Panel builders keep telling us they run out of rail before they run out of cabinet. I want a triple-deck push-in terminal block for them: three separate circuits in one slice, each joining one wire to another. This version is for neutrals, so blue. Plan on 500,000 a year.

It snaps on 35 mm top-hat rail (EN 60715), both the 7.5 deep one with 1 mm lips and the 15 deep one with 1.5 mm lips, and comes off with a screwdriver. Pitch is 5.2 mm, because our comb jumpers are. Keep it under 105 mm long and 80 mm above the rail. Wires are copper, 0.25 to 4 mm², mostly 2.5, stripped 10 to 12 mm, solid or fine-stranded, also with insulated ferrules up to 2.5 mm² (4.7 mm collar). Solid wire goes in with no tool. Releasing one takes a screwdriver and at most 50 N, and the blade must not touch live metal. A clamped wire has to stand a 50 N pull at 2.5 mm² and 60 N at 4 mm². Each level carries 22 A with no more than 45 K rise, and 300 A for one second. Insulation is for 500 V and 6 kV impulse, plastics V-0, finger-safe once the row is complete. Every level must take two combs side by side (round 1.6 mm pins) and a 2 mm test plug at each wire. Fitters also want to link levels inside one block with a straight 1.6 mm pin.

We mould plastics and stamp strip. Our mould tools take side slides only square to each other, so work within that.

**Design reasoning**

Sizes are in mm. Heights count from the panel, with a 7.5 deep rail.

**1. What has to fit in 5.2 mm**

The widest thing is the 4.7 ferrule collar. A solid 4 mm² wire is √(4 × 4/π) = 2.26 thick. The copper must match the nominal 2.5 mm² wire: 22 A is then 8.8 A/mm², and 300 A is 120 A/mm². The hardest mechanical case is the 60 N pull on a 4 mm² wire.

**2. One side wall, not two**

A closed box with 0.7 walls leaves 5.2 − 1.4 = 3.8 inside, and the collar does not enter. So the housing has one back wall and an open side, which the next block's back wall closes. That leaves 4.5 for bars and springs. The wire bore is 4.8 across, has 0.6 of wall behind it and breaks out slightly at the open side. The last block in a row would show its live side, so an end plate 1.5 thick closes it. Its nine pegs press into 1.8 holes, and it stops short of the rail and the latch's pull arm.

**3. A staircase of three bars**

Clamps stacked straight above each other would make a shorter block, but the lower wires and screwdriver would then be under the upper ones. I step the levels outward instead. The bars lie at 61.3, 42.3 and 24.7, with their clamp pairs 21.7, 45.4 and 68.5 apart. Bar ends slope down 25°, turning each clamp window toward its wire.

**4. Entries, buttons and ports lean 45°**

Wire entries, buttons and test ports need side slides. At 35° from upright the left and right slides would stand 70° apart, which our tools cannot do. At 45° they are square, and one slide a side draws them all. The jumper shafts on the lower levels' shoulders lean 40°, so their lower walls are opened out to let the same slide draw.

**5. A clamp that closes its force in metal**

A screw needs a tool for every wire, and so does a cage clamp that must be opened first. I use a looped leaf spring whose free leg gives way to a pushed wire and bites when it is pulled.

Anchoring the spring in the housing would load warm polyamide for years, and it would creep. Instead both legs stand in one window in the copper bar. The fixed leg hooks under one end and the free leg presses on the other. The spring is 301 stainless strip, 0.3 × 4.2. I estimate 9 N on a 2.5 mm² wire.

The window is 3.0 wide. Its contact wall runs on as a lip 3.5 below the bar, so that the edge still presses a 4 mm² wire against copper.

**6. Copper sized at its holes**

The bars are tinned ETP copper, 1.0 × 4.4. Brass conducts about a quarter as well and would heat accordingly.

- Full section: 4.4 mm², or 5 A/mm².
- Beside a jumper socket: (4.4 − 1.9) × 1.0 = 2.5 mm², equal to the nominal wire. At 0.8 thick it would be 2.0.
- Beside a clamp window: 1.4 mm² of bar plus 1.3 of turned-down collar, 2.7 in all.

**7. A button between blade and spring**

A bare screwdriver slot would put the blade on the live spring. A plastic button keeps it off. It travels 2.3 from the closed clamp to a ledge and opens the clamp by about 2.6. Another 0.2 of free travel above keeps it from holding the clamp open. The clamp spring's own ramp pushes it back, so there is no return spring. It is PBT-GF30 V0, which is stiff and hardly swells with moisture in a shaft with 0.1 of play.

Beside each button a 2.1 port leads the test plug to the spring's loop.

**8. Combs at each level, and one straight line down**

Copper alone would relax around a pin, so a U-shaped spring presses each 1.6 pin on to the bar. Every level has a pair of shafts for two combs. The middle and bottom bars have a second socket directly under the top one, and a long pin passes down the centre channel to link levels. That makes five jumper springs.

The price is in the top shafts. They stand upright, between the two slide directions, so a loose steel core is laid in for each shot and drawn out afterwards. I accept that work for the straight line.

**9. A foot in one piece with the housing**

A separate metal latch would add a piece to make and fit. The moulded foot has a fixed hook reaching 2.2 behind one lip and a springy finger reaching about 1 behind the other. The gap over the hook is 1.55, for the 1.5 lip; a land 0.3 deep wedges the 1 mm lip. A pull arm brings the screwdriver notch out to the block's end.

**Making**

- Housing: injection moulded in blue PA6 V0, opening across the width. The wall behind the bars and most ribs are 0.7, and draft is 0.5°. Outside the centre the larger pockets are cored from both sides, which leaves a web of 0.9. The housings are then conditioned in warm, moist air, because dry polyamide could crack when the latch snaps on.
- End plate: injection moulded in the same blue PA6 V0, with pegs 0.05 tight in their holes.
- Bars: stamped in a progressive die, inside bend radius 1.0. A press tool turns the collars down, coins the lips and pierces the shoulder sockets.
- Springs: stamped and formed from strip, inside radii 1.2 or more, then tempered. They are formed more open than they sit, for preload.
- Buttons: injection moulded, with a slide for the screwdriver recess and keyway.
- Bought: nothing inside the block. The rail is the customer's.

**Assembly**

1. Lay the housing open side up.
2. Clip the jumper springs into each bar from below, then squeeze the clamp springs into its windows from above.
3. Press each bar with its springs into the housing. Crush ribs grip it 0.2 tight.
4. Snap in six buttons and press each to its stop once, which sets its spring.
5. Test continuity and insulation.
6. On site, press an end plate on to the open side of the row's last block. Hook each block on one lip and swing it down until the latch snaps.

**Check against the brief**

- Pitch 5.2: met. Length 93.7 against 105: met. Height above the rail 69.5 against 80: met.
- Three separate circuits, two wires each: met.
- 500,000 a year: not shown. The loose core slows every housing shot, so cycle time and the number of cavities have to be worked out before the tool is ordered.
- Wire range, and solid wire pushed in with no tool: to be tested. Solid 4 mm² has about 0.3 to spare. Fine-stranded 4 mm² can measure 3.0 and has to flatten.
- Ferrules: the collar has 4.6 between the walls, so the next block presses it 0.1 oval. To be tested.
- Stripped 10 to 12: the pocket is laid out for 12; to be tested with real insulation.
- Pull of 50 and 60 N: to be tested. It depends on the edge biting; spring force alone does not give it. At 60 N the bar's contact lip is also close to yielding; its bending under a 4 mm² wire has to be worked out before release, and the lip strengthened if it falls short.
- 22 A at 45 K: to be tested. I estimate 1.3 W for the block. 300 A for a second: to be tested.
- 500 V and 6 kV: to be tested, above all where ribs meet the next block. The creepage distances there must be worked out as well, since a voltage test doesn't show them.
- V-0: both plastics are V-0 grades; to be tested at the housing's 0.6 walls.
- Finger-safe: met in a row closed by its end plate. The widest way in, the 4.9 wire entry, admits only the tip of a 12 test finger, and the clamp lies deeper. Without one, the last open side is live, so one is supplied for every row; it takes 1.5 of rail. The grip of its pegs is to be tested with 2.5 mm² ferrules in all six entries, because their collars stand 0.1 proud and push the plate outward.
- Release at 50 N: to be tested. I estimate 20 N on the spring.
- Sure return of the button: missed. It returns at a friction of 0.3 but would stick near 0.38, and a stuck button leaves its wire loose, which can start a fire. Before the block is sold, the spring's ramp must stand squarer to the button's travel, so that worn and dusty buttons return too; this may cost some of the clamp's opening, of which solid 4 mm² can spare only 0.3, so the button's return and that wire must both be tested with the new ramp. How much squarer has to be worked out together with the bar's window and the button's nose, which fit the present ramp. The model still has the old ramp.
- Blade off live metal: met. The blade presses on the button's closed head, and the 0.1 gap round it is too thin for a blade.
- Combs, link pins and test plug: room is there; contact is to be tested, the plug with its own tip shape.
- Rail: to be tested. Snapping on strains the latch by an estimated 3.2 %, and up to 4.8 % on a wide rail with thick lips, so the housings are conditioned before assembly. On 1.5 lips the latch will relax and hold by its second step. On the narrowest rail there is about 0.1 of play.
- Clamp spring life: to be tested. With the button down I estimate 1990 MPa as an elastic sum, against 1850 proof stress. The first press takes a small set, which the preload covers. Fatigue from later presses is still to be calculated; how many the spring must stand is a question for the buyer.

design.py (build123d, millimetres) builds the pieces and their assembly, and ends with product, the parts list, where each made piece names the folder of its shop programs. Its other words: bodies: what moves as one, the first standing still; joins: how the copies of a body hold; joints: a tree, each at 0 in the pose drawn; flexible: thin and springy; stops: copies that meet at the end of a range; followers: pushed along until they touch; order: each copy with the way it comes from, and how far; show: about six seconds of the product at work; stands: false if it is held, hung or bolted down; mounted: what a wall, door or bench holds; prop: only held or worked on; limbs: a latch, tab or flap that bends as part of its piece; yearly: how many are made in a year; spec: the ratings, loads, sizes and flows of such a product; tools: tool points with their payload.

FILE: design.py
import math
from functools import cache

from build123d import *


# x runs across the rail, z up from the panel; y = 0 is the centre plane of bars, springs and jumper shafts.
# Outlines are lists of (x, z) or (x, z, corner radius).
FRONT, WIDTH = -2.3, 5.2  # open side; pitch along the rail
BACK = FRONT + WIDTH
WALL, THIN_WALL, DRAFT, PLAY = 0.7, 0.6, 0.5, 0.1
FLOOR = BACK - WALL
WEB = (0, 0.9)  # the wall outside the centre channel is cored from both sides
LEAN, STEEP = 25, 40  # bar ends, from level; shoulders, from level, and wires and their slots, from upright
PUSH = 45  # buttons, ports and wire entries lie along the mould's two slides, which must stand square to each other

# Top-hat rail EN 60715, 35 x 7.5, and the foot's recess for it
RAIL_W, RAIL_H, RAIL_T, TROUGH_W, RAIL_L = 35, 7.5, 1, 27, 4.6
RECESS, HOOK_REACH, HOOK_Z = 35.2, 2.2, 5.95  # the hook also takes the 1.5 lip of the 35 x 15 rail

# Levels: height of the bar; from there the left and right clamp (its datum, inside the spring's loop),
# the steep shoulder (side, knee, its jumper socket down the slope), pilot holes, and the pads that grip it
LEVELS = {
    "top": dict(z=61.3, clamps=[(-13.1, 3.7), (8.6, 4.1)], shoulder=None, pilots=[-7.4], pads=[-6.3]),
    "middle": dict(z=42.3, clamps=[(-20.7, 3.7), (24.7, -3.4)], shoulder=(1, 11.3, 4.8), pilots=[-8, 5.6], pads=[-15, 9]),
    "bottom": dict(z=24.7, clamps=[(-36, -4.1), (32.5, -4.6)], shoulder=(-1, -22.3, 5.7), pilots=[-8, 5.6], pads=[-15, 9]),
}

# Current bars: 2.5 mm2 beside a jumper socket, as much as the nominal wire, and more everywhere else
BAR_T, BAR_W, BAR_R = 1.0, 4.4, 1.0
BAR_DROP, BAR_END = 4.85, 7.9  # the bar's middle under the clamp's datum, and its end down the slope
COLLAR_H, COLLAR_T = 1.0, 0.65
LIP_H, LIP_W = 3.5, 2.4  # the contact wall runs on, so that the clamping edge faces copper on the thickest wire too
LIP_TIP, LIP_TAPER = 0.4, 2.6  # the lip keeps the bar's thickness at its root and is coined thinner toward its tip
WINDOW_W, WINDOW_R = 3.0, 0.2
SOCKET_X, SOCKET_D, SEAT_D = 2.75, 1.7, 1.9  # a jumper socket: on each side a hole for a round pin of 1.6, run into one for the spring's tongue
PILOT_D = 1.5
SLOT_W, PINCH, PAD_L = 1.4, 0.1, 0.6  # the bar's slot, and the crush ribs that grip it there

# Springs; radii are those of the strip's middle. A clamp presses 2.5 mm2 with 9 N, a jumper spring its pin with 13 N
SPRING_T, SPRING_W, KINK_R = 0.3, 4.2, 1.35
LOOP_R, LOOP_Z = 1.5, 1.2
NECK_L, NECK_IN = 3.05, 18
RAMP_L, RAMP_OUT = 1.5, 32  # under the button's nose: it drives the button back from the end of its stroke at a friction of 0.3, but must stand squarer to do so surely
HOOK_BEND, HOOK_L, LEG_L, LEG_OUT, TONGUE_W = 65, 0.4, 3.55, 18, 2.8
PRELOAD, U_PRELOAD = 9, 6  # degrees by which loop and bow are formed wider than they sit; the works' first full press presets the loop, and later ones are elastic
FIXED_WIDE, LEG_WIDE = 3.95, 0.8  # how far each leg keeps the full width
U_DROP, U_SPREAD, U_WIDE, KNEE_X = 3.4, 13, 2.4, 2.25
TIP_BEND, TIP_L, TIP_W = 43, 0.4, 1.75
SOCKET_HOLES = [(SOCKET_X, SOCKET_D), (KNEE_X - math.sqrt(SEAT_D ** 2 - TIP_W ** 2) / 2, SEAT_D)]  # the knee seats with both its edges

# Button, test port and wire entry, across and along their axis from the clamp's datum
TOP_FACE, GROOVE_X = 7.5, 4.1  # square to the bar's end, and along it
HEAD_X, HEAD_W, HEAD_UNDER = (-0.1, 2.7), 3.5, 6.8
STEM_IN, STEM_W, PRONG_T, BARB, ROOF = 1.4, 2.9, 0.8, 0.4, 2.1
NOSE_Z, NOSE_R, NOSE_ANGLE, STROKE = -1.05, 0.3, 22, 2.3
LIFT = 0.2  # free travel above the closed clamp, so that the button never holds it open
KEY_X, KEY_W, KEY_D = 1.0, 0.8, 0.5
PORT_X, PORT_Z, PORT_D, PORT_WEB = -1.2, 2.0, 2.1, 0.7  # for a 2 mm test plug
# The bore takes the 4.7 collar of a 2.5 mm2 ferrule DIN 46228-4; it opens into the front slot, where the next block presses the soft collar 0.1 oval
MOUTH_X, MOUTH_L, BORE_D, MOUTH_WEB = 5.8, 4.9, 4.8, 0.8
MOUTH = (MOUTH_X, BACK - THIN_WALL - BORE_D / 2)
ENTRY = [  # rows of height, centre, length, width and corner radius, for 0.25 to 4 mm2
    (-2.3, (6.15, 0), 3.1, WINDOW_W, 0.7), (2.3, (5.9, 0.05), 4.4, 3.3, 1.4),  # the funnel ends square like the bar's window
    (3.5, MOUTH, BORE_D, 4.75, 2.35), (12, MOUTH, MOUTH_L, BORE_D, 2.38)]
SLOT_AT, ENTRY_SLOT, REACH = (5.9, -2.8), 2.5, 12

# Jumper shafts, for combs of 5.2 pitch
SHAFT_X, SHAFT_H, SHAFT_W, PARTITION_H = (0.6, 4.95), 10.5, 2.9, 13.3
PIN_X, PIN_H, PIN_W, FUNNEL_H = (1.8, 3.7), 3.1, 1.9, 5  # the slot that steers each pin, under a funnel
TIP_ROOM = [(1.2, 0), (1.2, 1.2, 0.2), (PIN_X[1] + PLAY, 1.2, 0.2), (PIN_X[1] + PLAY, 0)]  # for the jumper spring's tip


def sin(angle):
    return math.sin(math.radians(angle))


def cos(angle):
    return math.cos(math.radians(angle))


def tan(angle):
    return math.tan(math.radians(angle))


def placed(points, at=(0, 0), lean=0, side=1):
    """The points leaned outward, mirrored for the left side (-1) and moved to at."""
    return [(at[0] + side * (x * cos(lean) + z * sin(lean)), at[1] - x * sin(lean) + z * cos(lean), *r) for x, z, *r in points]


def frame(at=(0, 0), lean=0, side=1):
    """The same for solids."""
    return Pos(at[0], 0, at[1]) * Rot(0, 0, 90 - 90 * side) * Rot(0, lean, 0)


def both_sides(points):
    return points + placed(points, side=-1)[::-1]


def area(points, radius=0):
    with BuildSketch() as shape:
        with BuildLine():
            FilletPolyline([p[:2] for p in points], radius=[(*p, radius)[2] for p in points], close=True)
        make_face()
    return shape.sketch


def strip(points, width=WALL, radius=WALL):
    with BuildSketch() as band:
        with BuildLine():
            FilletPolyline(points, radius=radius) if len(points) > 2 else Line(points)
        trace(line_width=width)
    return band.sketch


def drafted(sketch, y0, y1):
    """Each face as a solid that narrows from y0 to y1."""
    start = Plane((0, y0, 0), z_dir=(0, y1 - y0, 0))
    prisms = [Solid.extrude(Plane.XZ.offset(-y0) * face, (0, y1 - y0, 0)) for face in sketch.faces()]
    return [prism.draft(prism.faces().filter_by(Plane.XZ, reverse=True), start, DRAFT) for prism in prisms]


def clamps(level, z=0):
    return [((x, z + up), 0, side) for side, (x, up) in zip((-1, 1), LEVELS[level]["clamps"])]


def sockets(level, z=0):
    places = [((0, z), 0, 1)]
    if LEVELS[level]["shoulder"]:
        side, knee, down = LEVELS[level]["shoulder"]
        places.append((placed([(down, 0)], (knee, z), STEEP, side)[0], STEEP, side))
    return places


def bar_line(level, z=0, end=BAR_END):
    """The bar's centre line from left to right."""
    shoulder, line = LEVELS[level]["shoulder"], []
    for at, _, side in clamps(level, z):
        steep = bool(shoulder) and shoulder[0] == side
        start, slope = ((shoulder[1], z), STEEP) if steep else ((0, z), 0)
        above = side * (start[0] - at[0]) * sin(LEAN) + (z - at[1]) * cos(LEAN) + BAR_DROP
        knee = placed([(above / sin(slope - LEAN), 0)], start, slope, side)
        line += ([start] * steep + knee + placed([(end, -BAR_DROP)], at, LEAN, side))[::side]
    return line


CLAMPS = [place for level, sizes in LEVELS.items() for place in clamps(level, sizes["z"])]
SOCKETS = [place for level, sizes in LEVELS.items() for place in sockets(level, sizes["z"])]
TOP_L, TOP_R, MIDDLE_L, MIDDLE_R, BOTTOM_L, BOTTOM_R = CLAMPS
TOP_SOCKET, MIDDLE_SOCKET, RIGHT_SOCKET, BOTTOM_SOCKET, LEFT_SOCKET = SOCKETS
SHAFTS = [TOP_SOCKET, RIGHT_SOCKET, LEFT_SOCKET]
BUTTONS = [Pos(0, FRONT + WIDTH / 2) * frame(at, PUSH, side) for at, _, side in CLAMPS]  # in the middle of the width

# Housing round one clamp, drawn for the right side
STEP_ROOT = [(3.9, 6.45, 0.5)]
STEP = [(7.8, 4.65, 2), (8.8, 3.7), (9.1, 2.9), (10.9, 1.4), (11.5, 1.25, 0.8), (12.65, 0), (12, -0.8), (12.45, -3.3, 0.4),
        (10.8, -3.2), (10.8, -7.9, 0.4), (12, -7.8), (12.4, -8.3)]  # entry face, then the marker groove
CLAMP_BLOCK = [(3.8, 5.3), (2.9, 6.2), (2.9, 7.5), (8, 7.5), (14, 0), (14, -8.6), (10.1, -8.6, 0.9), (10.1, -2.7, 0.2), (7.8, -5, 2), (5.7, -9.3), (4.6, -9.05),
               (3.45, -10), (2.7, -14.8, 1.7), (-3.3, -11.9, 1), (-2.8, -8.7), (-4.1, -7.3), (-3.5, -5), (-3.8, -3.2), (-2, 3.7, 2.3), (2.4, 3.7)]
CHAMBER = [(-3.1, -3.55), (-1.45, 3, 1.7), (1.65, 3, 1.7), *placed([(0.7, ROOF + 0.04), (HEAD_X[1] + 2 * PLAY, ROOF + 0.04)], lean=PUSH), (1.5, -3.8, 0.8), (3.6, -6.1), (4.1, -7.5),
           (4.6, -8.1), (2.75, -9.7, 0.4), (2.15, -13.8, 1.1), (-2.4, -11.6, 1.2), (-2.05, -8.35, 0.8), (-3.3, -7.1, 0.3), (-2.8, -4.6)]  # for spring, collar and wire tip
GUIDE = placed([(3, ROOF), (HEAD_X[1] + PLAY, NOSE_Z - NOSE_R, 0.2), (4.1, NOSE_Z - NOSE_R)], lean=PUSH)  # it backs the button's prongs
POST = [(-1, 2.3, 0.8), (0.85, 2, 0.7), (0.55, 0.7, 0.4), (-0.5, -0.7, 0.2), (-1, -0.5, 0.2)]
ENTRY_DIMPLE = [(10.3, -2.4), (11.7, -2.5), (11.35, -0.9)]

# Housing round one jumper socket
PARTITION = both_sides([(-4, 12.2), (-1.4, 12.2), (-0.5, PARTITION_H, 0.5)])
SHAFT_BLOCK = both_sides([(5.8, 16), (5.8, 2.7), (4.6, 1.1), (4.6, 0)])
CELL_X, CELL_H = 3.7, 7.4
COMB_SEAT = [(SHAFT_X[0], SHAFT_H, 0.3), (SHAFT_X[0], 17), (SHAFT_X[1], 17), (SHAFT_X[1], SHAFT_H, 0.3)]
NIB_R, NIB_H, NIB_L, NIB_Z = 0.5, 0.15, 2.2, 11.6  # they hold the comb
CRADLE = both_sides([(1.9, -4.3), (1.9, -6.5, 0.4)])
CRADLE_NECK = both_sides([(0.55, -6), (0.55, -7.8)])
CRADLE_BASE = both_sides([(1.5, -7.3), (1.5, -8.4)])
CHANNEL_FOOT = both_sides([(1.4, 3.4), (1.9, 1.6), (1.2, SLOT_W / 2)])
CHANNEL_X = (1.05, CELL_X + WALL / 2)  # ribs of the centre channel

HOOK_X, SOLE_Z = RAIL_W / 2, RAIL_H + PLAY
LATCH_X = HOOK_X - RECESS
# The latch is drawn free: its steep root presses on the lip's edge with 0.25 of preload, and its nose then reaches 1 behind the lip; the second step takes thick lips
LATCH_STEPS = [(-17.05, 6.1, 0.1), (-16.75, 5.95, 0.1), (-16.75, 5.15, 0), (-16.2, 4.95, 0.2)]
LATCH_RAMP = [(-16.7, 3, 2), (-18.2, 1.8, 2)]  # steep toward the nose, so that the rail pushes the finger aside and does not fold it
RAIL_SEATS = [[(-16, RAIL_H), (-14.3, RAIL_H), (-14.3, 8), (-16, 8)],  # without draft: two pads, and a land that wedges the thin lip across the whole width
              [(14.5, RAIL_H), (HOOK_X, RAIL_H), (HOOK_X, RAIL_H - RAIL_T), (17.2, 6.45, 0.1), (17.2, 5.7), (17.9, 5.7), (17.9, 7.7), (17.4, 8), (14.5, 8)]]
OUTLINE = [
    (-16.2, SOLE_Z, 0.1), (-16.2, 8.3), (-12.9, 11.8), (-12.9, 14.5, 0.7), (-14.7, 14.5, 0.7), (-15.8, 11.35, 5), (LATCH_X - 0.3, 7.8, 2),  # slot beside the latch finger
    *LATCH_STEPS, *LATCH_RAMP, (-20, 1.2, 0.7), (-20.2, 2.5),  # latch and its ramp
    (-44.5, 2.9), (-45.2, 2.1, 0.8), (-47.5, 2.1, 1), (-48.3, 5.3), (-47.5, 5.3), (-46.6, 4.2), (-47, 3, 0.5), (-45.5, 2.9, 0.5),  # pull arm, screwdriver notch
    *placed(STEP, *BOTTOM_L)[::-1], (-40.4, 26.8), (-41.1, 28.1), (-39.7, 29.1), *placed(PARTITION, *LEFT_SOCKET)[::-1], (-33, 35.1), (-32.3, 35.6),
    *placed(STEP_ROOT + STEP, *MIDDLE_L)[::-1], *placed(STEP_ROOT + STEP, *TOP_L)[::-1],
    (-18.3, 76, 0.4), (-16.7, 76), (-17, 75), (-13.8, 73.8), (-14, 72.2), (-12.9, 72.1), (-11.45, 70.3, 0),
    (-10.1, 72.2), (-9.3, 72.4), (-9.4, 73.9), (-6.4, 73.6), (-6.1, 76.7, 0.4), (-5.2, 76.7, 0.4), *placed(PARTITION, *TOP_SOCKET),
    (5.2, 77, 0.5), (7.4, 77, 0.4), (7.3, 75.3), (8.3, 75.1), (9.8, 73.6, 0), (11.2, 75.2), (12, 75.5), (11.9, 77), (13.4, 77, 0.6),
    *placed(STEP_ROOT + STEP, *TOP_R), (20.3, 54.6), (20.7, 54.1), *placed(PARTITION, *RIGHT_SOCKET), (28.8, 47.7), (29.6, 47.3), (29.1, 45.1),
    *placed(STEP, *MIDDLE_R), *placed(STEP_ROOT + STEP, *BOTTOM_R), (43.9, 8.5, 1), (34.8, 4, 3), (16, 3.3, 0.8),
    (HOOK_X - HOOK_REACH, 5.6), (16.8, HOOK_Z, 0), (HOOK_X + PLAY, HOOK_Z, 0), (HOOK_X + PLAY, SOLE_Z, 0)]  # fixed hook
CARRIER_GROOVES = [((-11.45, 70.3), 1.65), ((9.8, 73.6), 1.5)]
LATCH_WINDOW = [(-47.3, 11.7, 0.9), (-45.2, 12.3, 0.9), (-39.3, 3.3, 3.4), (-31.8, 6.9), (-31.8, 5), (-31.1, 5), (-31.1, 7.25), (-25, 10.2, 1), (-24.1, 10.3),
                (-21.6, 7.1, 1), (-19.1, 6.7), (-19.1, 11.6, 4), (-16.7, 14.9, 0.7), (-15.55, 14.1, 0.6), (-16.35, 11.6, 5), (-18.7, 7.9, 2.5), (-18.2, 5.6, 0.6),
                (-25.3, 5.6, 1), (-29.5, 3.35, 2), (-44.9, 3.6, 1.5)]
LATCH_RELIEF = [(-20.5, 0.5), (-20.5, 2.4), (-19.7, 3.1), (-20.4, 6), (-18.75, 6), (-18.75, 10), (-16.4, 14.2), (-13.9, 14.2), (-13.6, 11.6), (-16.8, 8.4),
                (-16.8, 7.2), (-15, 7.2), (-15, 0.5)]  # the finger is set back, to pass behind the guard
MARKER_SEAT = [(-17.2, 75.3), (-16.6, 73.3), (-15, 73.65), (-13.4, 73.65), (-13.4, 75.3)]  # a gusset stays behind it
GUARD_BACK = [(-24.6, 9.9), (-18.9, 10.9), (-18.9, 6), (-22.5, 6)]

INSIDE = [(-46.5, 13), (-44.8, 13), (-39.1, 4.2, 2.7), (-25.2, 10.9, 1.5), (-19.9, 11.7), (-16.8, 15.8, 1.2), (-15.1, 14.8), (-14.2, 15.2, 1), (-9.3, 15.2), (-5.2, 10.8),
          (4.3, 10.8), (9.5, 14.2), (21.5, 11, 2), (23.5, 9.2), (23.5, 4.3), (34.6, 4.7, 3), (43.3, 9, 0.5), (44.3, 12.2), (44.3, 20), (35.5, 25.6), (36.5, 31.2), (36.5, 39),
          (27.9, 45.4), (19.5, 52), (19.6, 54.6), (20.4, 57.6), (20.4, 65), (12.3, 71.6), (4, 71.6), (-6, 71.4), (-16.9, 71.4), (-25, 64.5), (-24.8, 56.6), (-23.9, 52.3),
          (-32.7, 45.5), (-32.5, 38), (-31.6, 35.5), (-32.1, 35), (-30.5, 30), (-39.6, 26.3), (-48, 20), (-47, 15)]
POCKETS = [  # the foot's truss
    [(-14.8, 8.3), (-11.2, 12.2), (-11.2, 8.3)], [(-12.2, 12.3), (-12.2, 14.5), (-10.2, 14.5)], [(-10.4, 8.3), (-10.4, 13.3), (-9.5, 14.2), (-6.5, 11), (-6.5, 8.3)],
    [(-5.5, 8.3), (-5.5, 10.1), (4.5, 10.1), (9.6, 13.4), (14.3, 12.2), (14.3, 8.3)], [(15.1, 8.2), (15.1, 12), (20.6, 10.5), (17.7, 8.2)],
    [(18.2, 6.9), (18.2, 7.5), (21.4, 10.1), (22.8, 8.8), (22.8, 6.9)], [(18.2, 6.2), (22.8, 6.2), (22.8, 4.2), (19.9, 4.1)], [(16.1, 4.85), (18.1, 5.3), (19.1, 4.1), (16.5, 4)],
    [(-28.3, 3.3), (-25.1, 4.95), (-24, 4.95), (-24, 3.2)], [(-23.2, 3.2), (-23.2, 4.95), (-21, 4.95), (-20.6, 3.15)]]
LOW, DIMPLE_FLOOR = FRONT + 1.6, FRONT + 1.3  # level of the set-back ribs, and floor of the small pockets
DIMPLES = [[(-23.3, 10.2), (-19.8, 10.8), (-19.8, 7.45), (-21.2, 7.7)], [(19.2, 37.6), (21.5, 38.3), (21, 36.8)], [(-33.3, 19.9), (-31.2, 19.5), (-32.7, 18.6)],
           [(5.6, 73.1), (5.8, 76.3), (6.7, 76.3), (6.7, 74.8), (7.6, 74.5), (7.6, 73.1)], *(placed(ENTRY_DIMPLE, *place) for place in CLAMPS)]
RIBS = [[(-19.8, 17.4), (10.4, 17.4), (14.7, 15.6), (17.2, 20.8)], [(-18.6, 34.9), (-CHANNEL_X[1], 34.9)], [(-11.9, 52.6), (-CHANNEL_X[1], 52.6)],
        [(-24.2, 57.2), (-19.1, 48.2)], [(-25.2, 56.4), (-23.8, 56.4)], [(CHANNEL_X[1], 53.3), (6.8, 53.3)],
        [(-7.2, 60.25), (-CHANNEL_X[1], 60.25)], [(-7.6, 62.35), (-4.5, 62.35)],
        [(-CHANNEL_X[1], 20.4), (-CHANNEL_X[1], 61.5)], [(CHANNEL_X[1], 17.4), (CHANNEL_X[1], 61.5)]]
SLIT = [(4, 56.6), (5.9, 56.6), (7, 68), (4, 68)]  # filled beside the top right chamber
CENTRE_ZONE = [(-13.1, 17.4), (-9, 17.4), (-4.6, 12.9), (3.1, 12.9), (8.9, 17.4), (8.9, 60), (5, 67.4), (-12.2, 67.4), (-14.3, 52), (-10.6, 44), (-13.1, 42)]  # cored to the back wall
BAND_X = (-10, 7.4)  # between these the bars lie open
HOLE_D = 1.8
HOLES = [(-6.8, 72), (6.7, 71.4), (-11, 44.5), (-26.8, 30.3), *placed([(0, 2.2)], *TOP_SOCKET), *placed([(0, 2.2)], *RIGHT_SOCKET)]  # for an end plate's pegs
LOW_HOLES, BOSS_D = [(11.1, 50.4), (16, 15.7), (-32.1, 11.5)], 3.1
PLATE_T, PEG_D = 1.5, 1.85  # end plate; its pegs taper like their holes and sit 0.05 tight
PLATE_FOOT = [(-60, -1), (-60, 13.2), (-45.4, 13.2), (-40.2, 5.2), (-37.2, 4.6), (-31.8, 7.2), (-28, 9), (23, 9), (23, -1)]  # left open for rail and pull arm
GATE_PAD = (0.6, 17.2)
EJECTOR_PADS = [(-6.4, 59.8), (-4.5, 55.7), (-15.1, 23.1), (-0.4, 8.1), (4.4, 10.15), (8.4, 40.9), (-11.3, 40.8), (-8.6, 52.35), (-6.3, 52.35),
                (-4.3, 49.7), (-8.8, 34.65), (-4.3, 32), (4.3, 32.6)]
SET_BACKS = [  # x and z at the open side, and at the set-back level
    ((-5.4, 5.2), (45.8, 52.9), (-5.3, 5.1), (47.6, 52.8)), ((-9.6, -3.4), (51.5, 55), (-9.5, -3.5), (51.6, 54.9)),
    ((-5.4, 5.4), (28.2, 33.9), (-5.3, 5.3), (29.9, 33.8)), ((-13, -4.5), (33.6, 35.7), (-11, -4.6), (33.7, 35.6)),
    ((-13, 10.2), (16.6, 18.1), (-11.3, 8.8), (16.7, 18)), ((3.4, 4.8), (17.5, 24.2), (3.5, 4.7), (17.6, 24.1)),
    ((-32.2, -30.7), (4.6, 6.5), (-32.1, -30.8), (4.7, 6.4))]


# ---- Springs

# The collar's inner lower edge sits in the heel, opposite the wire, so the force closes in metal and all of the fixed leg can bend
HEEL_X = -LOOP_R - KINK_R + (KINK_R - SPRING_T / 2) * cos(STEEP)
FIXED_L = (BAR_DROP + BAR_T / 2 + COLLAR_H + HEEL_X * sin(LEAN)) / cos(LEAN) - (KINK_R - SPRING_T / 2) * sin(STEEP)


@cache
def clamp_path():
    """From the hook under the bar, up the fixed leg, round the loop and down to the clamping edge."""
    with BuildLine():
        fixed = Line((-LOOP_R, -FIXED_L), (-LOOP_R, LOOP_Z))
        heel = JernArc(fixed @ 0, -(fixed % 0), KINK_R, -HOOK_BEND)
        hook = PolarLine(heel @ 1, HOOK_L, direction=heel % 1)
        loop = JernArc(fixed @ 1, fixed % 1, LOOP_R, -180 - NECK_IN)
        neck = PolarLine(loop @ 1, NECK_L, direction=loop % 1)
        waist = JernArc(neck @ 1, neck % 1, KINK_R, NECK_IN + RAMP_OUT)
        ramp = PolarLine(waist @ 1, RAMP_L, direction=waist % 1)
        knee = JernArc(ramp @ 1, ramp % 1, KINK_R, LEG_OUT - RAMP_OUT)
        leg = PolarLine(knee @ 1, LEG_L, direction=knee % 1)
    return [hook, heel, fixed, loop, neck, waist, ramp, knee, leg]


def shoulders(start, way, width):
    """What is cut from both edges of a leg beyond start to leave a tongue."""
    with BuildPart() as scrap:
        with BuildSketch(Plane((start.X, 0, start.Y), x_dir=(0, 1, 0), z_dir=(way.X, 0, way.Y))):
            Rectangle(2 * SPRING_W, 3)
            Rectangle(width, 3, mode=Mode.SUBTRACT)
        extrude(amount=RAMP_L + LEG_L)
    return scrap.part


def make_clamp_spring():
    ramp = clamp_path()[-3]
    with BuildPart() as spring:
        with BuildSketch(Plane.XZ):
            trace([edge for curve in clamp_path() for edge in curve.edges()], line_width=SPRING_T)
        extrude(amount=SPRING_W / 2, both=True)
        add(shoulders(Vector(-LOOP_R, -FIXED_WIDE), Vector(0, -1), TONGUE_W), mode=Mode.SUBTRACT)
        add(shoulders(ramp @ (LEG_WIDE / RAMP_L), ramp % 0, TONGUE_W), mode=Mode.SUBTRACT)
    return spring.part


U_LEG = (KNEE_X - SPRING_T / 2 - KINK_R) / sin(U_SPREAD)  # its knee lies halfway through the bar


def make_jumper_spring():
    with BuildLine() as half:
        bow = JernArc((0, -U_DROP - KINK_R), (1, 0), KINK_R, 90 - U_SPREAD)
        leg = PolarLine(bow @ 1, U_LEG, direction=bow % 1)
        knee = JernArc(leg @ 1, leg % 1, KINK_R, TIP_BEND)
        PolarLine(knee @ 1, TIP_L, direction=knee % 1)
    with BuildPart() as spring:
        with BuildSketch(Plane.XZ):
            trace(half.edges(), line_width=SPRING_T)
        extrude(amount=SPRING_W / 2, both=True)
        add(shoulders(leg @ (U_WIDE / U_LEG), leg % 0, TIP_W), mode=Mode.SUBTRACT)
        mirror(about=Plane.YZ)
    return spring.part


# ---- Current bars

def bar_ends(level):
    return [frame(at, LEAN, side) * Pos(0, 0, -BAR_DROP) for at, _, side in clamps(level)]


def collar(wall, z0, z1):
    """The clamp window, widened by wall: one end is upright behind the fixed leg, the other lies along the wire at the clamping edge, under a lead-in."""
    tip = clamp_path()[-1] @ 1 + Vector(cos(LEG_OUT), sin(LEG_OUT)) * SPRING_T / 2
    (edge_x, edge_z), = placed([(tip.X, tip.Y)], (0, BAR_DROP), -LEAN)
    with BuildPart() as plug:
        for z in sorted({z0, 0, z1}):
            inner = (HEEL_X - wall - (z - BAR_DROP) * sin(LEAN)) / cos(LEAN)
            outer = edge_x + (z - edge_z) * tan(STEEP - LEAN) + wall / cos(STEEP - LEAN) + max(z, 0)
            with BuildSketch(Plane.XY.offset(z)), Locations(((inner + outer) / 2, 0)):
                RectangleRounded(outer - inner, WINDOW_W + 2 * wall, WINDOW_R + wall)
        loft(ruled=True)
    return plug.part


def drawn_collar():
    """The outside of the collar and its contact lip."""
    with BuildPart() as drawn:
        add(collar(BAR_T, -BAR_T / 2 - LIP_H, 0))
        with Locations((BAR_END / 2, 0)):
            Box(BAR_END, LIP_W, 3 * LIP_H, align=(Align.MIN, Align.CENTER, Align.CENTER), mode=Mode.INTERSECT)
        tip = drawn.faces().sort_by(Axis.Z)[0]
        chamfer(tip.edges().sort_by(Axis.X)[-1], BAR_T - LIP_TIP, LIP_TAPER, reference=tip)
        add(collar(COLLAR_T, -BAR_T / 2 - COLLAR_H, 0))
    return drawn.part


def make_bar(level):
    with BuildPart() as socket:
        with BuildSketch():
            for x, d in SOCKET_HOLES:
                with Locations(both_sides([(x, 0)])):
                    Circle(d / 2)
        extrude(amount=BAR_T, both=True)
    with BuildPart() as bar:
        with BuildSketch(Plane.XZ):
            add(strip(bar_line(level), BAR_T, BAR_R + BAR_T / 2))
        extrude(amount=BAR_W / 2, both=True)
        with Locations(bar_ends(level)):
            add(drawn_collar())
            add(collar(0, -BAR_T - LIP_H, BAR_T), mode=Mode.SUBTRACT)
        with Locations([frame(*place) for place in sockets(level)]):
            add(socket.part, mode=Mode.SUBTRACT)
        with Locations([(x, 0, 0) for x in LEVELS[level]["pilots"]]):
            Cylinder(PILOT_D / 2, 2 * BAR_T, mode=Mode.SUBTRACT)
    return bar.part


def make_top_bar():
    return make_bar("top")


def make_middle_bar():
    return make_bar("middle")


def make_bottom_bar():
    return make_bar("bottom")


# ---- Push-button

def button_section(inner, width, play=0):
    """Seen along the axis: hollowed toward the test port and the wire entry."""
    with BuildSketch() as section:
        with Locations(((inner + HEAD_X[1]) / 2, 0)):
            Rectangle(HEAD_X[1] - inner + 2 * play, width + 2 * play)
        with Locations((PORT_X, 0)):
            Circle(PORT_D / 2 + PORT_WEB + PLAY - play, mode=Mode.SUBTRACT)
        with Locations((MOUTH_X, 0)):
            Circle(MOUTH_L / 2 + MOUTH_WEB + PLAY - play, mode=Mode.SUBTRACT)
    return section.sketch


def make_button():
    gap, tip = STEM_W / 2 - PRONG_T, NOSE_Z - NOSE_R / tan(NOSE_ANGLE / 2)
    with BuildPart() as button:
        with BuildSketch(Plane.XY.offset(HEAD_UNDER)):
            add(button_section(HEAD_X[0], HEAD_W))
        extrude(amount=3)
        split(bisect_by=Plane(Rot(0, LEAN - PUSH, 0)).offset(TOP_FACE), keep=Keep.BOTTOM)
        with BuildSketch(Plane.XY.offset(HEAD_UNDER)):
            add(button_section(STEM_IN, STEM_W + 2 * BARB))
        extrude(amount=tip - HEAD_UNDER)
        with BuildSketch(Plane.YZ):  # two prongs with a barb each
            add(area(both_sides([(HEAD_W, REACH), (HEAD_W, HEAD_UNDER), (STEM_W / 2, HEAD_UNDER), (STEM_W / 2, ROOF - LIFT), (STEM_W / 2 + BARB, ROOF - LIFT),
                                 (STEM_W / 2 + BARB, NOSE_Z + 0.8), (STEM_W / 2, NOSE_Z - NOSE_R), (STEM_W / 2, tip), (gap, tip), (gap, HEAD_UNDER, 0.4)])))
        extrude(amount=REACH, both=True, mode=Mode.INTERSECT)
        with BuildSketch(Plane.XZ):  # the nose
            add(area([(HEAD_X[1], REACH), (HEAD_X[1], tip, NOSE_R), (HEAD_X[1] - (REACH - tip) * tan(NOSE_ANGLE), REACH)]))
        extrude(amount=HEAD_W, both=True, mode=Mode.INTERSECT)
        with Locations(Rot(0, LEAN - PUSH, 0) * Pos(GROOVE_X, 0, TOP_FACE + 0.45)):  # screwdriver groove and dimple
            Cylinder(0.75, 2 * HEAD_W, rotation=(90, 0, 0), mode=Mode.SUBTRACT)
            Sphere(0.9, mode=Mode.SUBTRACT)
        with Locations((KEY_X, HEAD_W / 2, 0)):
            Box(KEY_W, 2 * KEY_D, 2 * REACH, mode=Mode.SUBTRACT)
    return button.part


# ---- Housing

def softened(sketch, radius=0.25):
    """The faces with their corners between long straight sides rounded."""
    def roomy(face, corner):
        return all(e.geom_type == GeomType.LINE and e.length > 1.6 for e in face.edges() if corner in e.vertices())
    return Sketch([face.fillet_2d(radius, [v for v in face.vertices() if roomy(face, v)]) for face in sketch.faces() if face.area > 2])


@cache
def silhouette():
    with BuildSketch() as shape:
        add(area(OUTLINE, 0.2))
        for at, radius in CARRIER_GROOVES:
            with Locations(at):
                Circle(radius, mode=Mode.SUBTRACT)
        add([area(placed(COMB_SEAT, TOP_SOCKET[0], 0, side)) for side in (-1, 1)], mode=Mode.SUBTRACT)
    return shape.sketch


@cache
def rooms():
    """The pockets between the outer wall, the ribs and the solid blocks."""
    with BuildSketch() as plan:
        add([area(INSIDE), *(area(pocket, 0.2) for pocket in POCKETS)])
        solid = [area(placed(CLAMP_BLOCK, *place)) for place in CLAMPS] + [area(placed(SHAFT_BLOCK, *place)) for place in SHAFTS] + [strip(rib) for rib in RIBS] + [area(SLIT)]
        solid += [area(placed(both_sides([(CELL_X + WALL, 0), (CELL_X + WALL, -CELL_H - WALL)]), *place)) for place in SHAFTS[1:]]
        for level in ("middle", "bottom"):
            z = LEVELS[level]["z"]
            line = bar_line(level, z)
            halves = [p for p in line if p[0] < 0] + [(BAND_X[0], z)], [(BAND_X[1], z)] + [p for p in line if p[0] > 0]
            solid += [strip(half, SLOT_W + 2 * WALL, 1.6) for half in halves]
            solid += [area(placed(lug, (0, z))) for lug in ([(-6.1, 0), (-6.1, 2.3), (-4, 2.3), (-4, -1.3), (-5.6, -1.3), (-5.6, 0)], [(BAND_X[1], 0), (BAND_X[1], 2.6), (8.3, 2.6, 0.6), (8.3, 0)])]
        add(solid, mode=Mode.SUBTRACT)
        for places, radius in [(HOLES, BOSS_D / 2), (EJECTOR_PADS, 0.55), *(([at], r + WALL) for at, r in CARRIER_GROOVES)]:
            with Locations(places):
                Circle(radius, mode=Mode.SUBTRACT)
    return softened(plan.sketch)


def wells():
    """The room for each bar with its springs."""
    with BuildSketch() as plan:
        add([strip(bar_line(level, sizes["z"], BAR_END + 2 * PLAY), SLOT_W, BAR_R + BAR_T / 2) for level, sizes in LEVELS.items()])
        add([area(placed(CHAMBER, *place)) for place in CLAMPS])
        add([area(placed(placed(TIP_ROOM, side=side), *place)) for place in SOCKETS for side in (-1, 1)])
        add([area(placed(both_sides([(CELL_X, -0.3), (CELL_X, -CELL_H, 0.25)]), *place)) for place in SHAFTS[1:]])
    return plan.sketch


def posts():
    """Posts inside the springs, cradles under the jumper springs, and the inner ribs of the centre channel."""
    with BuildSketch() as plan:
        add([area(placed(CRADLE, *place)) for place in SOCKETS])
        add([area(placed(CRADLE_NECK, *place)) for place in SOCKETS if place is not BOTTOM_SOCKET])
        for low, high in ((BOTTOM_SOCKET, MIDDLE_SOCKET), (MIDDLE_SOCKET, TOP_SOCKET)):
            foot, head = low[0][1] + CHANNEL_FOOT[0][1], high[0][1] + CRADLE_BASE[1][1]
            add([area(placed(CHANNEL_FOOT, *low)), area(placed(CRADLE_BASE, *high)), area(both_sides([(CHANNEL_X[0] + WALL / 2, foot), (CHANNEL_X[0] + WALL / 2, head)]))])
            add(area(both_sides([(CHANNEL_X[0] - WALL / 2, foot - 2, 0.6), (CHANNEL_X[0] - WALL / 2, head)])), mode=Mode.SUBTRACT)
        with Locations([placed([(0, -U_DROP)], *place)[0] for place in SOCKETS]):
            Circle(KINK_R + SPRING_T / 2 + 1.5 * PLAY, mode=Mode.SUBTRACT)
        for place in SOCKETS:
            add(area(placed(both_sides([(0.6, -3.1 if place is TOP_SOCKET else -SLOT_W / 2, 0.2), (0.6, -4.5, 0.5)]), *place)))
        add([area(placed(POST, *place)) for place in CLAMPS])
    return plan.sketch


def set_backs():
    """What keeps ribs and the latch finger back from the open side, the marker's seat, and the slot along each wire entry."""
    with BuildPart() as latch:
        add(drafted(area(LATCH_RELIEF), FRONT, WEB[0]))
        split(bisect_by=Plane((0, FRONT, 14), z_dir=(0, cos(30), sin(30))), keep=Keep.BOTTOM)
    ramps = []
    for front_x, front_z, low_x, low_z in SET_BACKS:
        rims = [Wire.make_polygon([(x[0], y, z[0]), (x[1], y, z[0]), (x[1], y, z[1]), (x[0], y, z[1])]) for x, z, y in ((front_x, front_z, FRONT), (low_x, low_z, LOW))]
        ramps.append(Solid.make_loft(rims, ruled=True))
    slot = placed(both_sides([(ENTRY_SLOT / 2, 8), (ENTRY_SLOT / 2, -0.1, 0.5)]), SLOT_AT, STEEP)
    return [latch.part, *ramps, *drafted(area(MARKER_SEAT, 0.2), FRONT, FLOOR), *(solid for place in CLAMPS for solid in drafted(area(placed(slot, *place)), FRONT, -1))]


def entry_core(side):
    """The wire entry: the bore for insulation or ferrule, and a funnel that turns square toward the clamp."""
    with BuildPart() as core:
        for z, (x, y), length, width, radius in ENTRY:
            with BuildSketch(Plane.XY.offset(z)), Locations((x, side * y)):
                RectangleRounded(length, width, radius)
        loft(ruled=True)
    return core.part


def button_core():
    """The button's shaft with its key and the ledge that stops its stroke, and the test port."""
    ledge = HEAD_UNDER - STROKE
    with BuildPart() as core:
        with BuildSketch(Plane.XY.offset(ledge)):
            add(button_section(HEAD_X[0], HEAD_W, PLAY))
            with Locations((KEY_X, HEAD_W / 2)):
                Rectangle(KEY_W - 2 * PLAY, 2 * (KEY_D - PLAY), mode=Mode.SUBTRACT)
        extrude(amount=REACH - ledge)
        draft(core.faces().filter_by(Plane.XY, reverse=True), Plane.XY.offset(ledge), -DRAFT)
        with BuildSketch(Plane.XY.offset(ledge)):
            add(button_section(STEM_IN, STEM_W, PLAY))
        extrude(amount=ROOF - 2 * PLAY - ledge)
        with BuildSketch(Plane.XZ):
            add(area(placed([(0, 0), (0.45, 0), (PORT_D / 2, 0.6), (PORT_D / 2 + PLAY, REACH - PORT_Z), (0, REACH - PORT_Z)], (PORT_X, PORT_Z))))
        revolve(axis=Axis((PORT_X, 0, 0), (0, 0, 1)))
    return core.part


def shaft_core():
    """A shoulder's pair of jumper shafts, each narrowing to a slot for the pin; their lower walls lean with the slide, and the nibs run down as ribs."""
    def wall(x, z):
        return x + (z - NIB_Z) * tan(PUSH - STEEP + DRAFT)
    with BuildPart() as core:
        with BuildSketch(Plane.XZ):
            for x0, x1 in (SHAFT_X, (-SHAFT_X[1], -SHAFT_X[0])):
                add(area([(x0, SHAFT_H, 0.3), (wall(x1, SHAFT_H), SHAFT_H, 0.3), (wall(x1, 17), 17), (x0, 17)]))
        extrude(amount=BACK + PLAY, both=True)
        Box(20, NIB_L, 2 * NIB_Z, mode=Mode.SUBTRACT)
        for x0, x1, pin in ((*SHAFT_X, PIN_X[0]), (-SHAFT_X[1], -SHAFT_X[0], -PIN_X[1])):
            for z, x, width in ((0.5, pin, PIN_W), (PIN_H, pin, PIN_W), (FUNNEL_H, pin - 0.4, SHAFT_W - 0.1), (NIB_Z + PLAY, x0 + NIB_H, SHAFT_W + 0.02)):
                with BuildSketch(Plane.XY.offset(z)), Locations(((x + wall(x1, z) - NIB_H) / 2, 0)):
                    Rectangle(wall(x1, z) - NIB_H - x, width)
            loft(ruled=True)
    return core.part


def upright_cores():
    """The top pair of jumper shafts, walled all round, each with a funnel down to the slot for its pin."""
    with BuildPart() as core:
        for z, (x0, x1), more, width in ((0.5, PIN_X, -0.05, PIN_W - 0.05), (PIN_H, PIN_X, 0, PIN_W), (FUNNEL_H, PIN_X, 1.4, SHAFT_W - 0.1), (SHAFT_H + 0.5, SHAFT_X, -2 * NIB_H, SHAFT_W + 0.02)):
            with BuildSketch(Plane.XY.offset(z)), Locations(((x0 + x1) / 2, 0)):
                Rectangle(x1 - x0 + more, width)
        loft(ruled=True)
    return [frame(TOP_SOCKET[0], 0, side) * core.part for side in (-1, 1)]


def grip_pads():
    with BuildPart() as pads:
        with BuildSketch(Plane.YZ):
            for up in (-1, 1):
                add(area([(y, up * z) for y, z in ((-1.6, SLOT_W / 2 + PLAY), (-0.8, BAR_T / 2 - PINCH), (FLOOR + PLAY, BAR_T / 2 - PINCH), (FLOOR + PLAY, SLOT_W / 2 + PLAY))]))
        extrude(amount=PAD_L / 2, both=True)
    places = [Pos(x, 0, sizes["z"]) for sizes in LEVELS.values() for x in sizes["pads"]]
    places += [Pos(x, 0, z) * Rot(0, side * LEAN, 0) for at, _, side in CLAMPS for x, z in placed([(BAR_END - PLAY, -BAR_DROP)], at, LEAN, side)]
    return [place * pads.part for place in places]


def discs(places, d):
    return Sketch([Pos(at) * Face(Wire.make_circle(d / 2)) for at in places])


@cache
def housing_body():
    """All of the housing that is formed across its width."""
    with BuildPart() as tubes:
        with Locations(BUTTONS), Locations((PORT_X, 0, 4.5)):
            Cylinder(PORT_D / 2 + PORT_WEB, 9)
    with BuildPart() as web:
        with BuildSketch(Plane.XZ.offset(-WEB[0])):
            Rectangle(200, 200)
            add(area(CENTRE_ZONE), mode=Mode.SUBTRACT)
        extrude(amount=-WIDTH)
    with BuildPart() as pockets:
        add(drafted(rooms(), FRONT, FLOOR))
        add(web.part, mode=Mode.SUBTRACT)
        with BuildSketch(mode=Mode.PRIVATE) as behind:
            add(area(CENTRE_ZONE))
            offset(amount=WALL, kind=Kind.INTERSECTION)
        add(drafted(Sketch([face for face in (rooms() - behind.sketch).faces() if face.area > 7]), BACK, WEB[1]))
        add(tubes.part, mode=Mode.SUBTRACT)
    with BuildPart() as housing:
        add(drafted(silhouette(), FRONT, BACK))
        add(drafted(area(LATCH_WINDOW, 0.2), BACK, FRONT), mode=Mode.SUBTRACT)
        add([pocket for pocket in pockets.solids() if pocket.volume > 3], mode=Mode.SUBTRACT)
        add(drafted(area(GUARD_BACK), BACK, WEB[0] - 2 * PLAY), mode=Mode.SUBTRACT)
        with BuildSketch(Plane.XZ.offset(-BACK)):
            add([area(seat) for seat in RAIL_SEATS])
        extrude(amount=WIDTH)
        for z in (LEVELS["middle"]["z"], LEVELS["bottom"]["z"]):
            for x in ((BAND_X[0] - 0.3, -5), (CHANNEL_X[1], BAND_X[1] + 0.3)):
                add(drafted(strip([(x[0], z + 1), (x[1], z + 1)]), FLOOR + PLAY, WEB[0]))
        add(drafted(strip(CENTRE_ZONE[1:5]), FLOOR + PLAY, WEB[0] - 0.4))
        add(drafted(discs([GATE_PAD], 3.4), FLOOR + PLAY, WEB[0] - 0.4))
        add(drafted(discs(LOW_HOLES, BOSS_D), WEB[0] + PLAY, LOW))
        add(drafted(wells(), FRONT, FLOOR), mode=Mode.SUBTRACT)
        add(drafted(posts(), FLOOR + PLAY, FRONT))
        add([solid for place in CLAMPS for solid in drafted(area(placed(GUIDE, *place)), FLOOR + PLAY, FRONT + WALL)])
        add(grip_pads())
        add(set_backs(), mode=Mode.SUBTRACT)
        add(drafted(discs(HOLES, HOLE_D), FRONT, WEB[1]) + drafted(discs(LOW_HOLES, HOLE_D), FRONT, WEB[0] + PLAY), mode=Mode.SUBTRACT)
        add([solid - tubes.part for dimple in DIMPLES for solid in drafted(area(dimple, 0.2), FRONT, DIMPLE_FLOOR)], mode=Mode.SUBTRACT)
        for side in (-1, 1):
            with Locations(frame(TOP_SOCKET[0], 0, side)), Locations((SHAFT_X[0] - NIB_R + NIB_H, 0, NIB_Z), (SHAFT_X[1] + NIB_R - NIB_H, 0, NIB_Z)):
                Cylinder(NIB_R, NIB_L, rotation=(90, 0, 0))
    return housing.part


def side_cores(side):
    """Button shafts, test ports, wire entries and jumper shafts that open toward one side."""
    button, entry = button_core(), entry_core(side)
    own = [core for place, (at, _, way) in zip(BUTTONS, CLAMPS) if way == side for core in (place * button, frame(at, PUSH, side) * entry)]
    return own + [frame(*SHAFTS[side]) * shaft_core()]


def make_housing():
    with BuildPart() as housing:
        add(housing_body())
        add(side_cores(-1) + side_cores(1) + upright_cores(), mode=Mode.SUBTRACT)
    return housing.part


def make_end_plate():
    """It closes the open side of the last block in a row."""
    cover = silhouette() - area(PLATE_FOOT)
    with BuildPart() as plate:
        add([Solid.extrude(Plane.XZ.offset(-FRONT) * face, (0, -PLATE_T, 0)) for face in cover.faces()])
        add(drafted(discs(HOLES + LOW_HOLES, PEG_D), FRONT - PLAY, WEB[0]))
    return plate.part


def make_rail():
    with BuildPart() as rail:
        with BuildSketch(Plane.XZ):
            lip, web = RAIL_H - RAIL_T / 2, (TROUGH_W - RAIL_T) / 2
            add(strip(both_sides([(RAIL_W / 2, lip), (web, lip), (web, RAIL_T / 2)]), RAIL_T, 0.8 + RAIL_T / 2))
        extrude(amount=RAIL_L / 2, both=True)
    return rail.part


if __name__ == "__main__":
    clamp_spring, jumper_spring, button = make_clamp_spring(), make_jumper_spring(), make_button()
    assembly = Compound(children=[
        Location((0, 0, 0)) * make_housing(),  # Housing-1
        Location((0, 0, LEVELS["top"]["z"])) * make_top_bar(),  # Top bar-1
        Location((0, 0, LEVELS["middle"]["z"])) * make_middle_bar(),  # Middle bar-1
        Location((0, 0, LEVELS["bottom"]["z"])) * make_bottom_bar(),  # Bottom bar-1
        *[frame(*place) * clamp_spring for place in CLAMPS],  # Clamp spring
        *[frame(*place) * jumper_spring for place in SOCKETS],  # Jumper spring
        *[place * button for place in BUTTONS],  # Button
        Location((0, 0, 0)) * make_end_plate(),  # End plate-1
        Location((0, 0, 0)) * make_rail(),  # Rail-1
    ])


def point(x, z):
    return [round(x, 3), 0, round(z, 3)]


def up(lean, side):
    return point(side * sin(lean), cos(lean))


NUMBERED = list(enumerate(CLAMPS, 1))
BARS = {"Top bar-1": ((1, 2), (1,)), "Middle bar-1": ((3, 4), (2, 3)), "Bottom bar-1": ((5, 6), (4, 5))}  # their clamp and jumper springs
LEG_SWING = 19

product = {
    "name": "Triple-deck push-in terminal block",
    "yearly": 500000,
    "pieces": {
        "Housing": {"folder": "housing", "material": "PA6 V0", "finish": "#1c86d0 plastic"},
        "Top bar": {"folder": "top_bar", "material": "copper ETP", "finish": "tin"},
        "Middle bar": {"folder": "middle_bar", "material": "copper ETP", "finish": "tin"},
        "Bottom bar": {"folder": "bottom_bar", "material": "copper ETP", "finish": "tin"},
        "Clamp spring": {"folder": "clamp_spring", "material": "stainless spring steel 301", "finish": "stainless steel", "flexible": True},
        "Jumper spring": {"folder": "jumper_spring", "material": "stainless spring steel 301", "finish": "stainless steel", "flexible": True},
        "Button": {"folder": "button", "material": "PBT-GF30 V0", "finish": "#f56e14 plastic"},
        "End plate": {"folder": "end_plate", "material": "PA6 V0", "finish": "#1c86d0 plastic"},  # one for each row
        "Rail": {"bought": "DIN rail EN 60715 35 x 7.5, section", "material": "galvanised steel DX51D", "finish": "zinc steel", "grams": 1.7, "prop": True},
    },
    "bodies": {"block": ["Housing-1"], **{f"button {n}": [f"Button-{n}"] for n, _ in NUMBERED}},
    # A clamp spring hooks under its collar; a jumper spring grips its seat with 8 N until post and cradle shut it in
    # A button's barbs only keep it in its shaft, where it slides
    "joins": [["Housing-1", "Rail-1", "snap"], ["End plate-1", "Housing-1", "press"], *([bar, "Housing-1", "press"] for bar in BARS),
              *([f"Clamp spring-{n}", bar, "snap"] for bar, (springs, _) in BARS.items() for n in springs),
              *([f"Button-{n}", "Housing-1", "snap"] for n, _ in NUMBERED)],
    "joints": [{"name": f"push {n}", "type": "slide", "on": "block", "moves": f"button {n}", "at": point(*placed([(STEM_IN, HEAD_UNDER)], at, PUSH, side)[0]),
                "axis": up(PUSH + 180, side), "range": [-LIFT, STROKE]} for n, (at, _, side) in NUMBERED],
    "stops": [{"joint": f"push {n}", "at": end, "between": [f"Button-{n}", "Housing-1"]} for n, _ in NUMBERED for end in (-LIFT, STROKE)],
    "limbs": [{"name": f"leg {n}", "of": f"Clamp spring-{n}", "box": [[0, -SPRING_W, -9], [4, SPRING_W, 3]], "at": point(at[0], at[1] + LOOP_Z + LOOP_R),
               "axis": [0, side, 0], "range": [0, LEG_SWING]} for n, (at, _, side) in NUMBERED],
    "followers": [{"joint": f"leg {n}", "between": [f"leg {n}", f"Button-{n}"], "toward": -1} for n, _ in NUMBERED],
    "order": [  # each spring is squeezed as it goes into its bar
        {"put": ["Housing-1"]},
        *(step for bar, (springs, jumpers) in BARS.items() for step in (
            {"group": bar[:-2], "steps": [{"put": [bar]},
                                          *({"put": [f"Jumper spring-{n}"], "from": up(SOCKETS[n - 1][1] + 180, SOCKETS[n - 1][2]), "travel": 5} for n in jumpers),
                                          *({"put": [f"Clamp spring-{n}"], "from": [0, 0, 1], "travel": 8} for n in springs)]},
            {"put": ["@" + bar[:-2]], "from": [0, -1, 0], "travel": 8})),
        *({"put": [f"Button-{n}"], "from": up(PUSH, side), "travel": 14} for n, (_, _, side) in NUMBERED),
        {"put": ["End plate-1"], "from": [0, -1, 0], "travel": 4},
        {"put": ["Rail-1"], "from": [0, 0, -1], "travel": 10},  # the block is hooked on one lip and swung down until the latch snaps
    ],
    "show": [{"move": {"push 2": STROKE, "push 4": STROKE, "push 6": STROKE}, "seconds": 1.5}, {"move": {"push 2": 0, "push 4": 0, "push 6": 0}, "seconds": 1.5},
             {"move": {"push 1": STROKE, "push 3": STROKE, "push 5": STROKE}, "seconds": 1.5}, {"move": {"push 1": 0, "push 3": 0, "push 5": 0}, "seconds": 1.5}],
    "stands": False,
    "mounted": ["Rail-1"],
    "spec": {"size": [93.6, WIDTH + PLATE_T, None], "mates": [["Housing-1", "DIN foot"]], "volts": 500, "amps": 22, "hz": 50, "ka": 0.3, "bil_kv": 6, "watts_lost": 1.3, "grams": 26,
             "ip": 20,  # only in a row, where the next block or an end plate covers the open side
             "swap": {"pull": [0, 0, 1], "grip": "Housing-1", "live": False, "tools": True},  # a screwdriver draws the latch, and the block tilts off its hook
             "work": [{"drive": "push 2", "by": "hand", "out": "leg 2", "travel": 18}]},
}
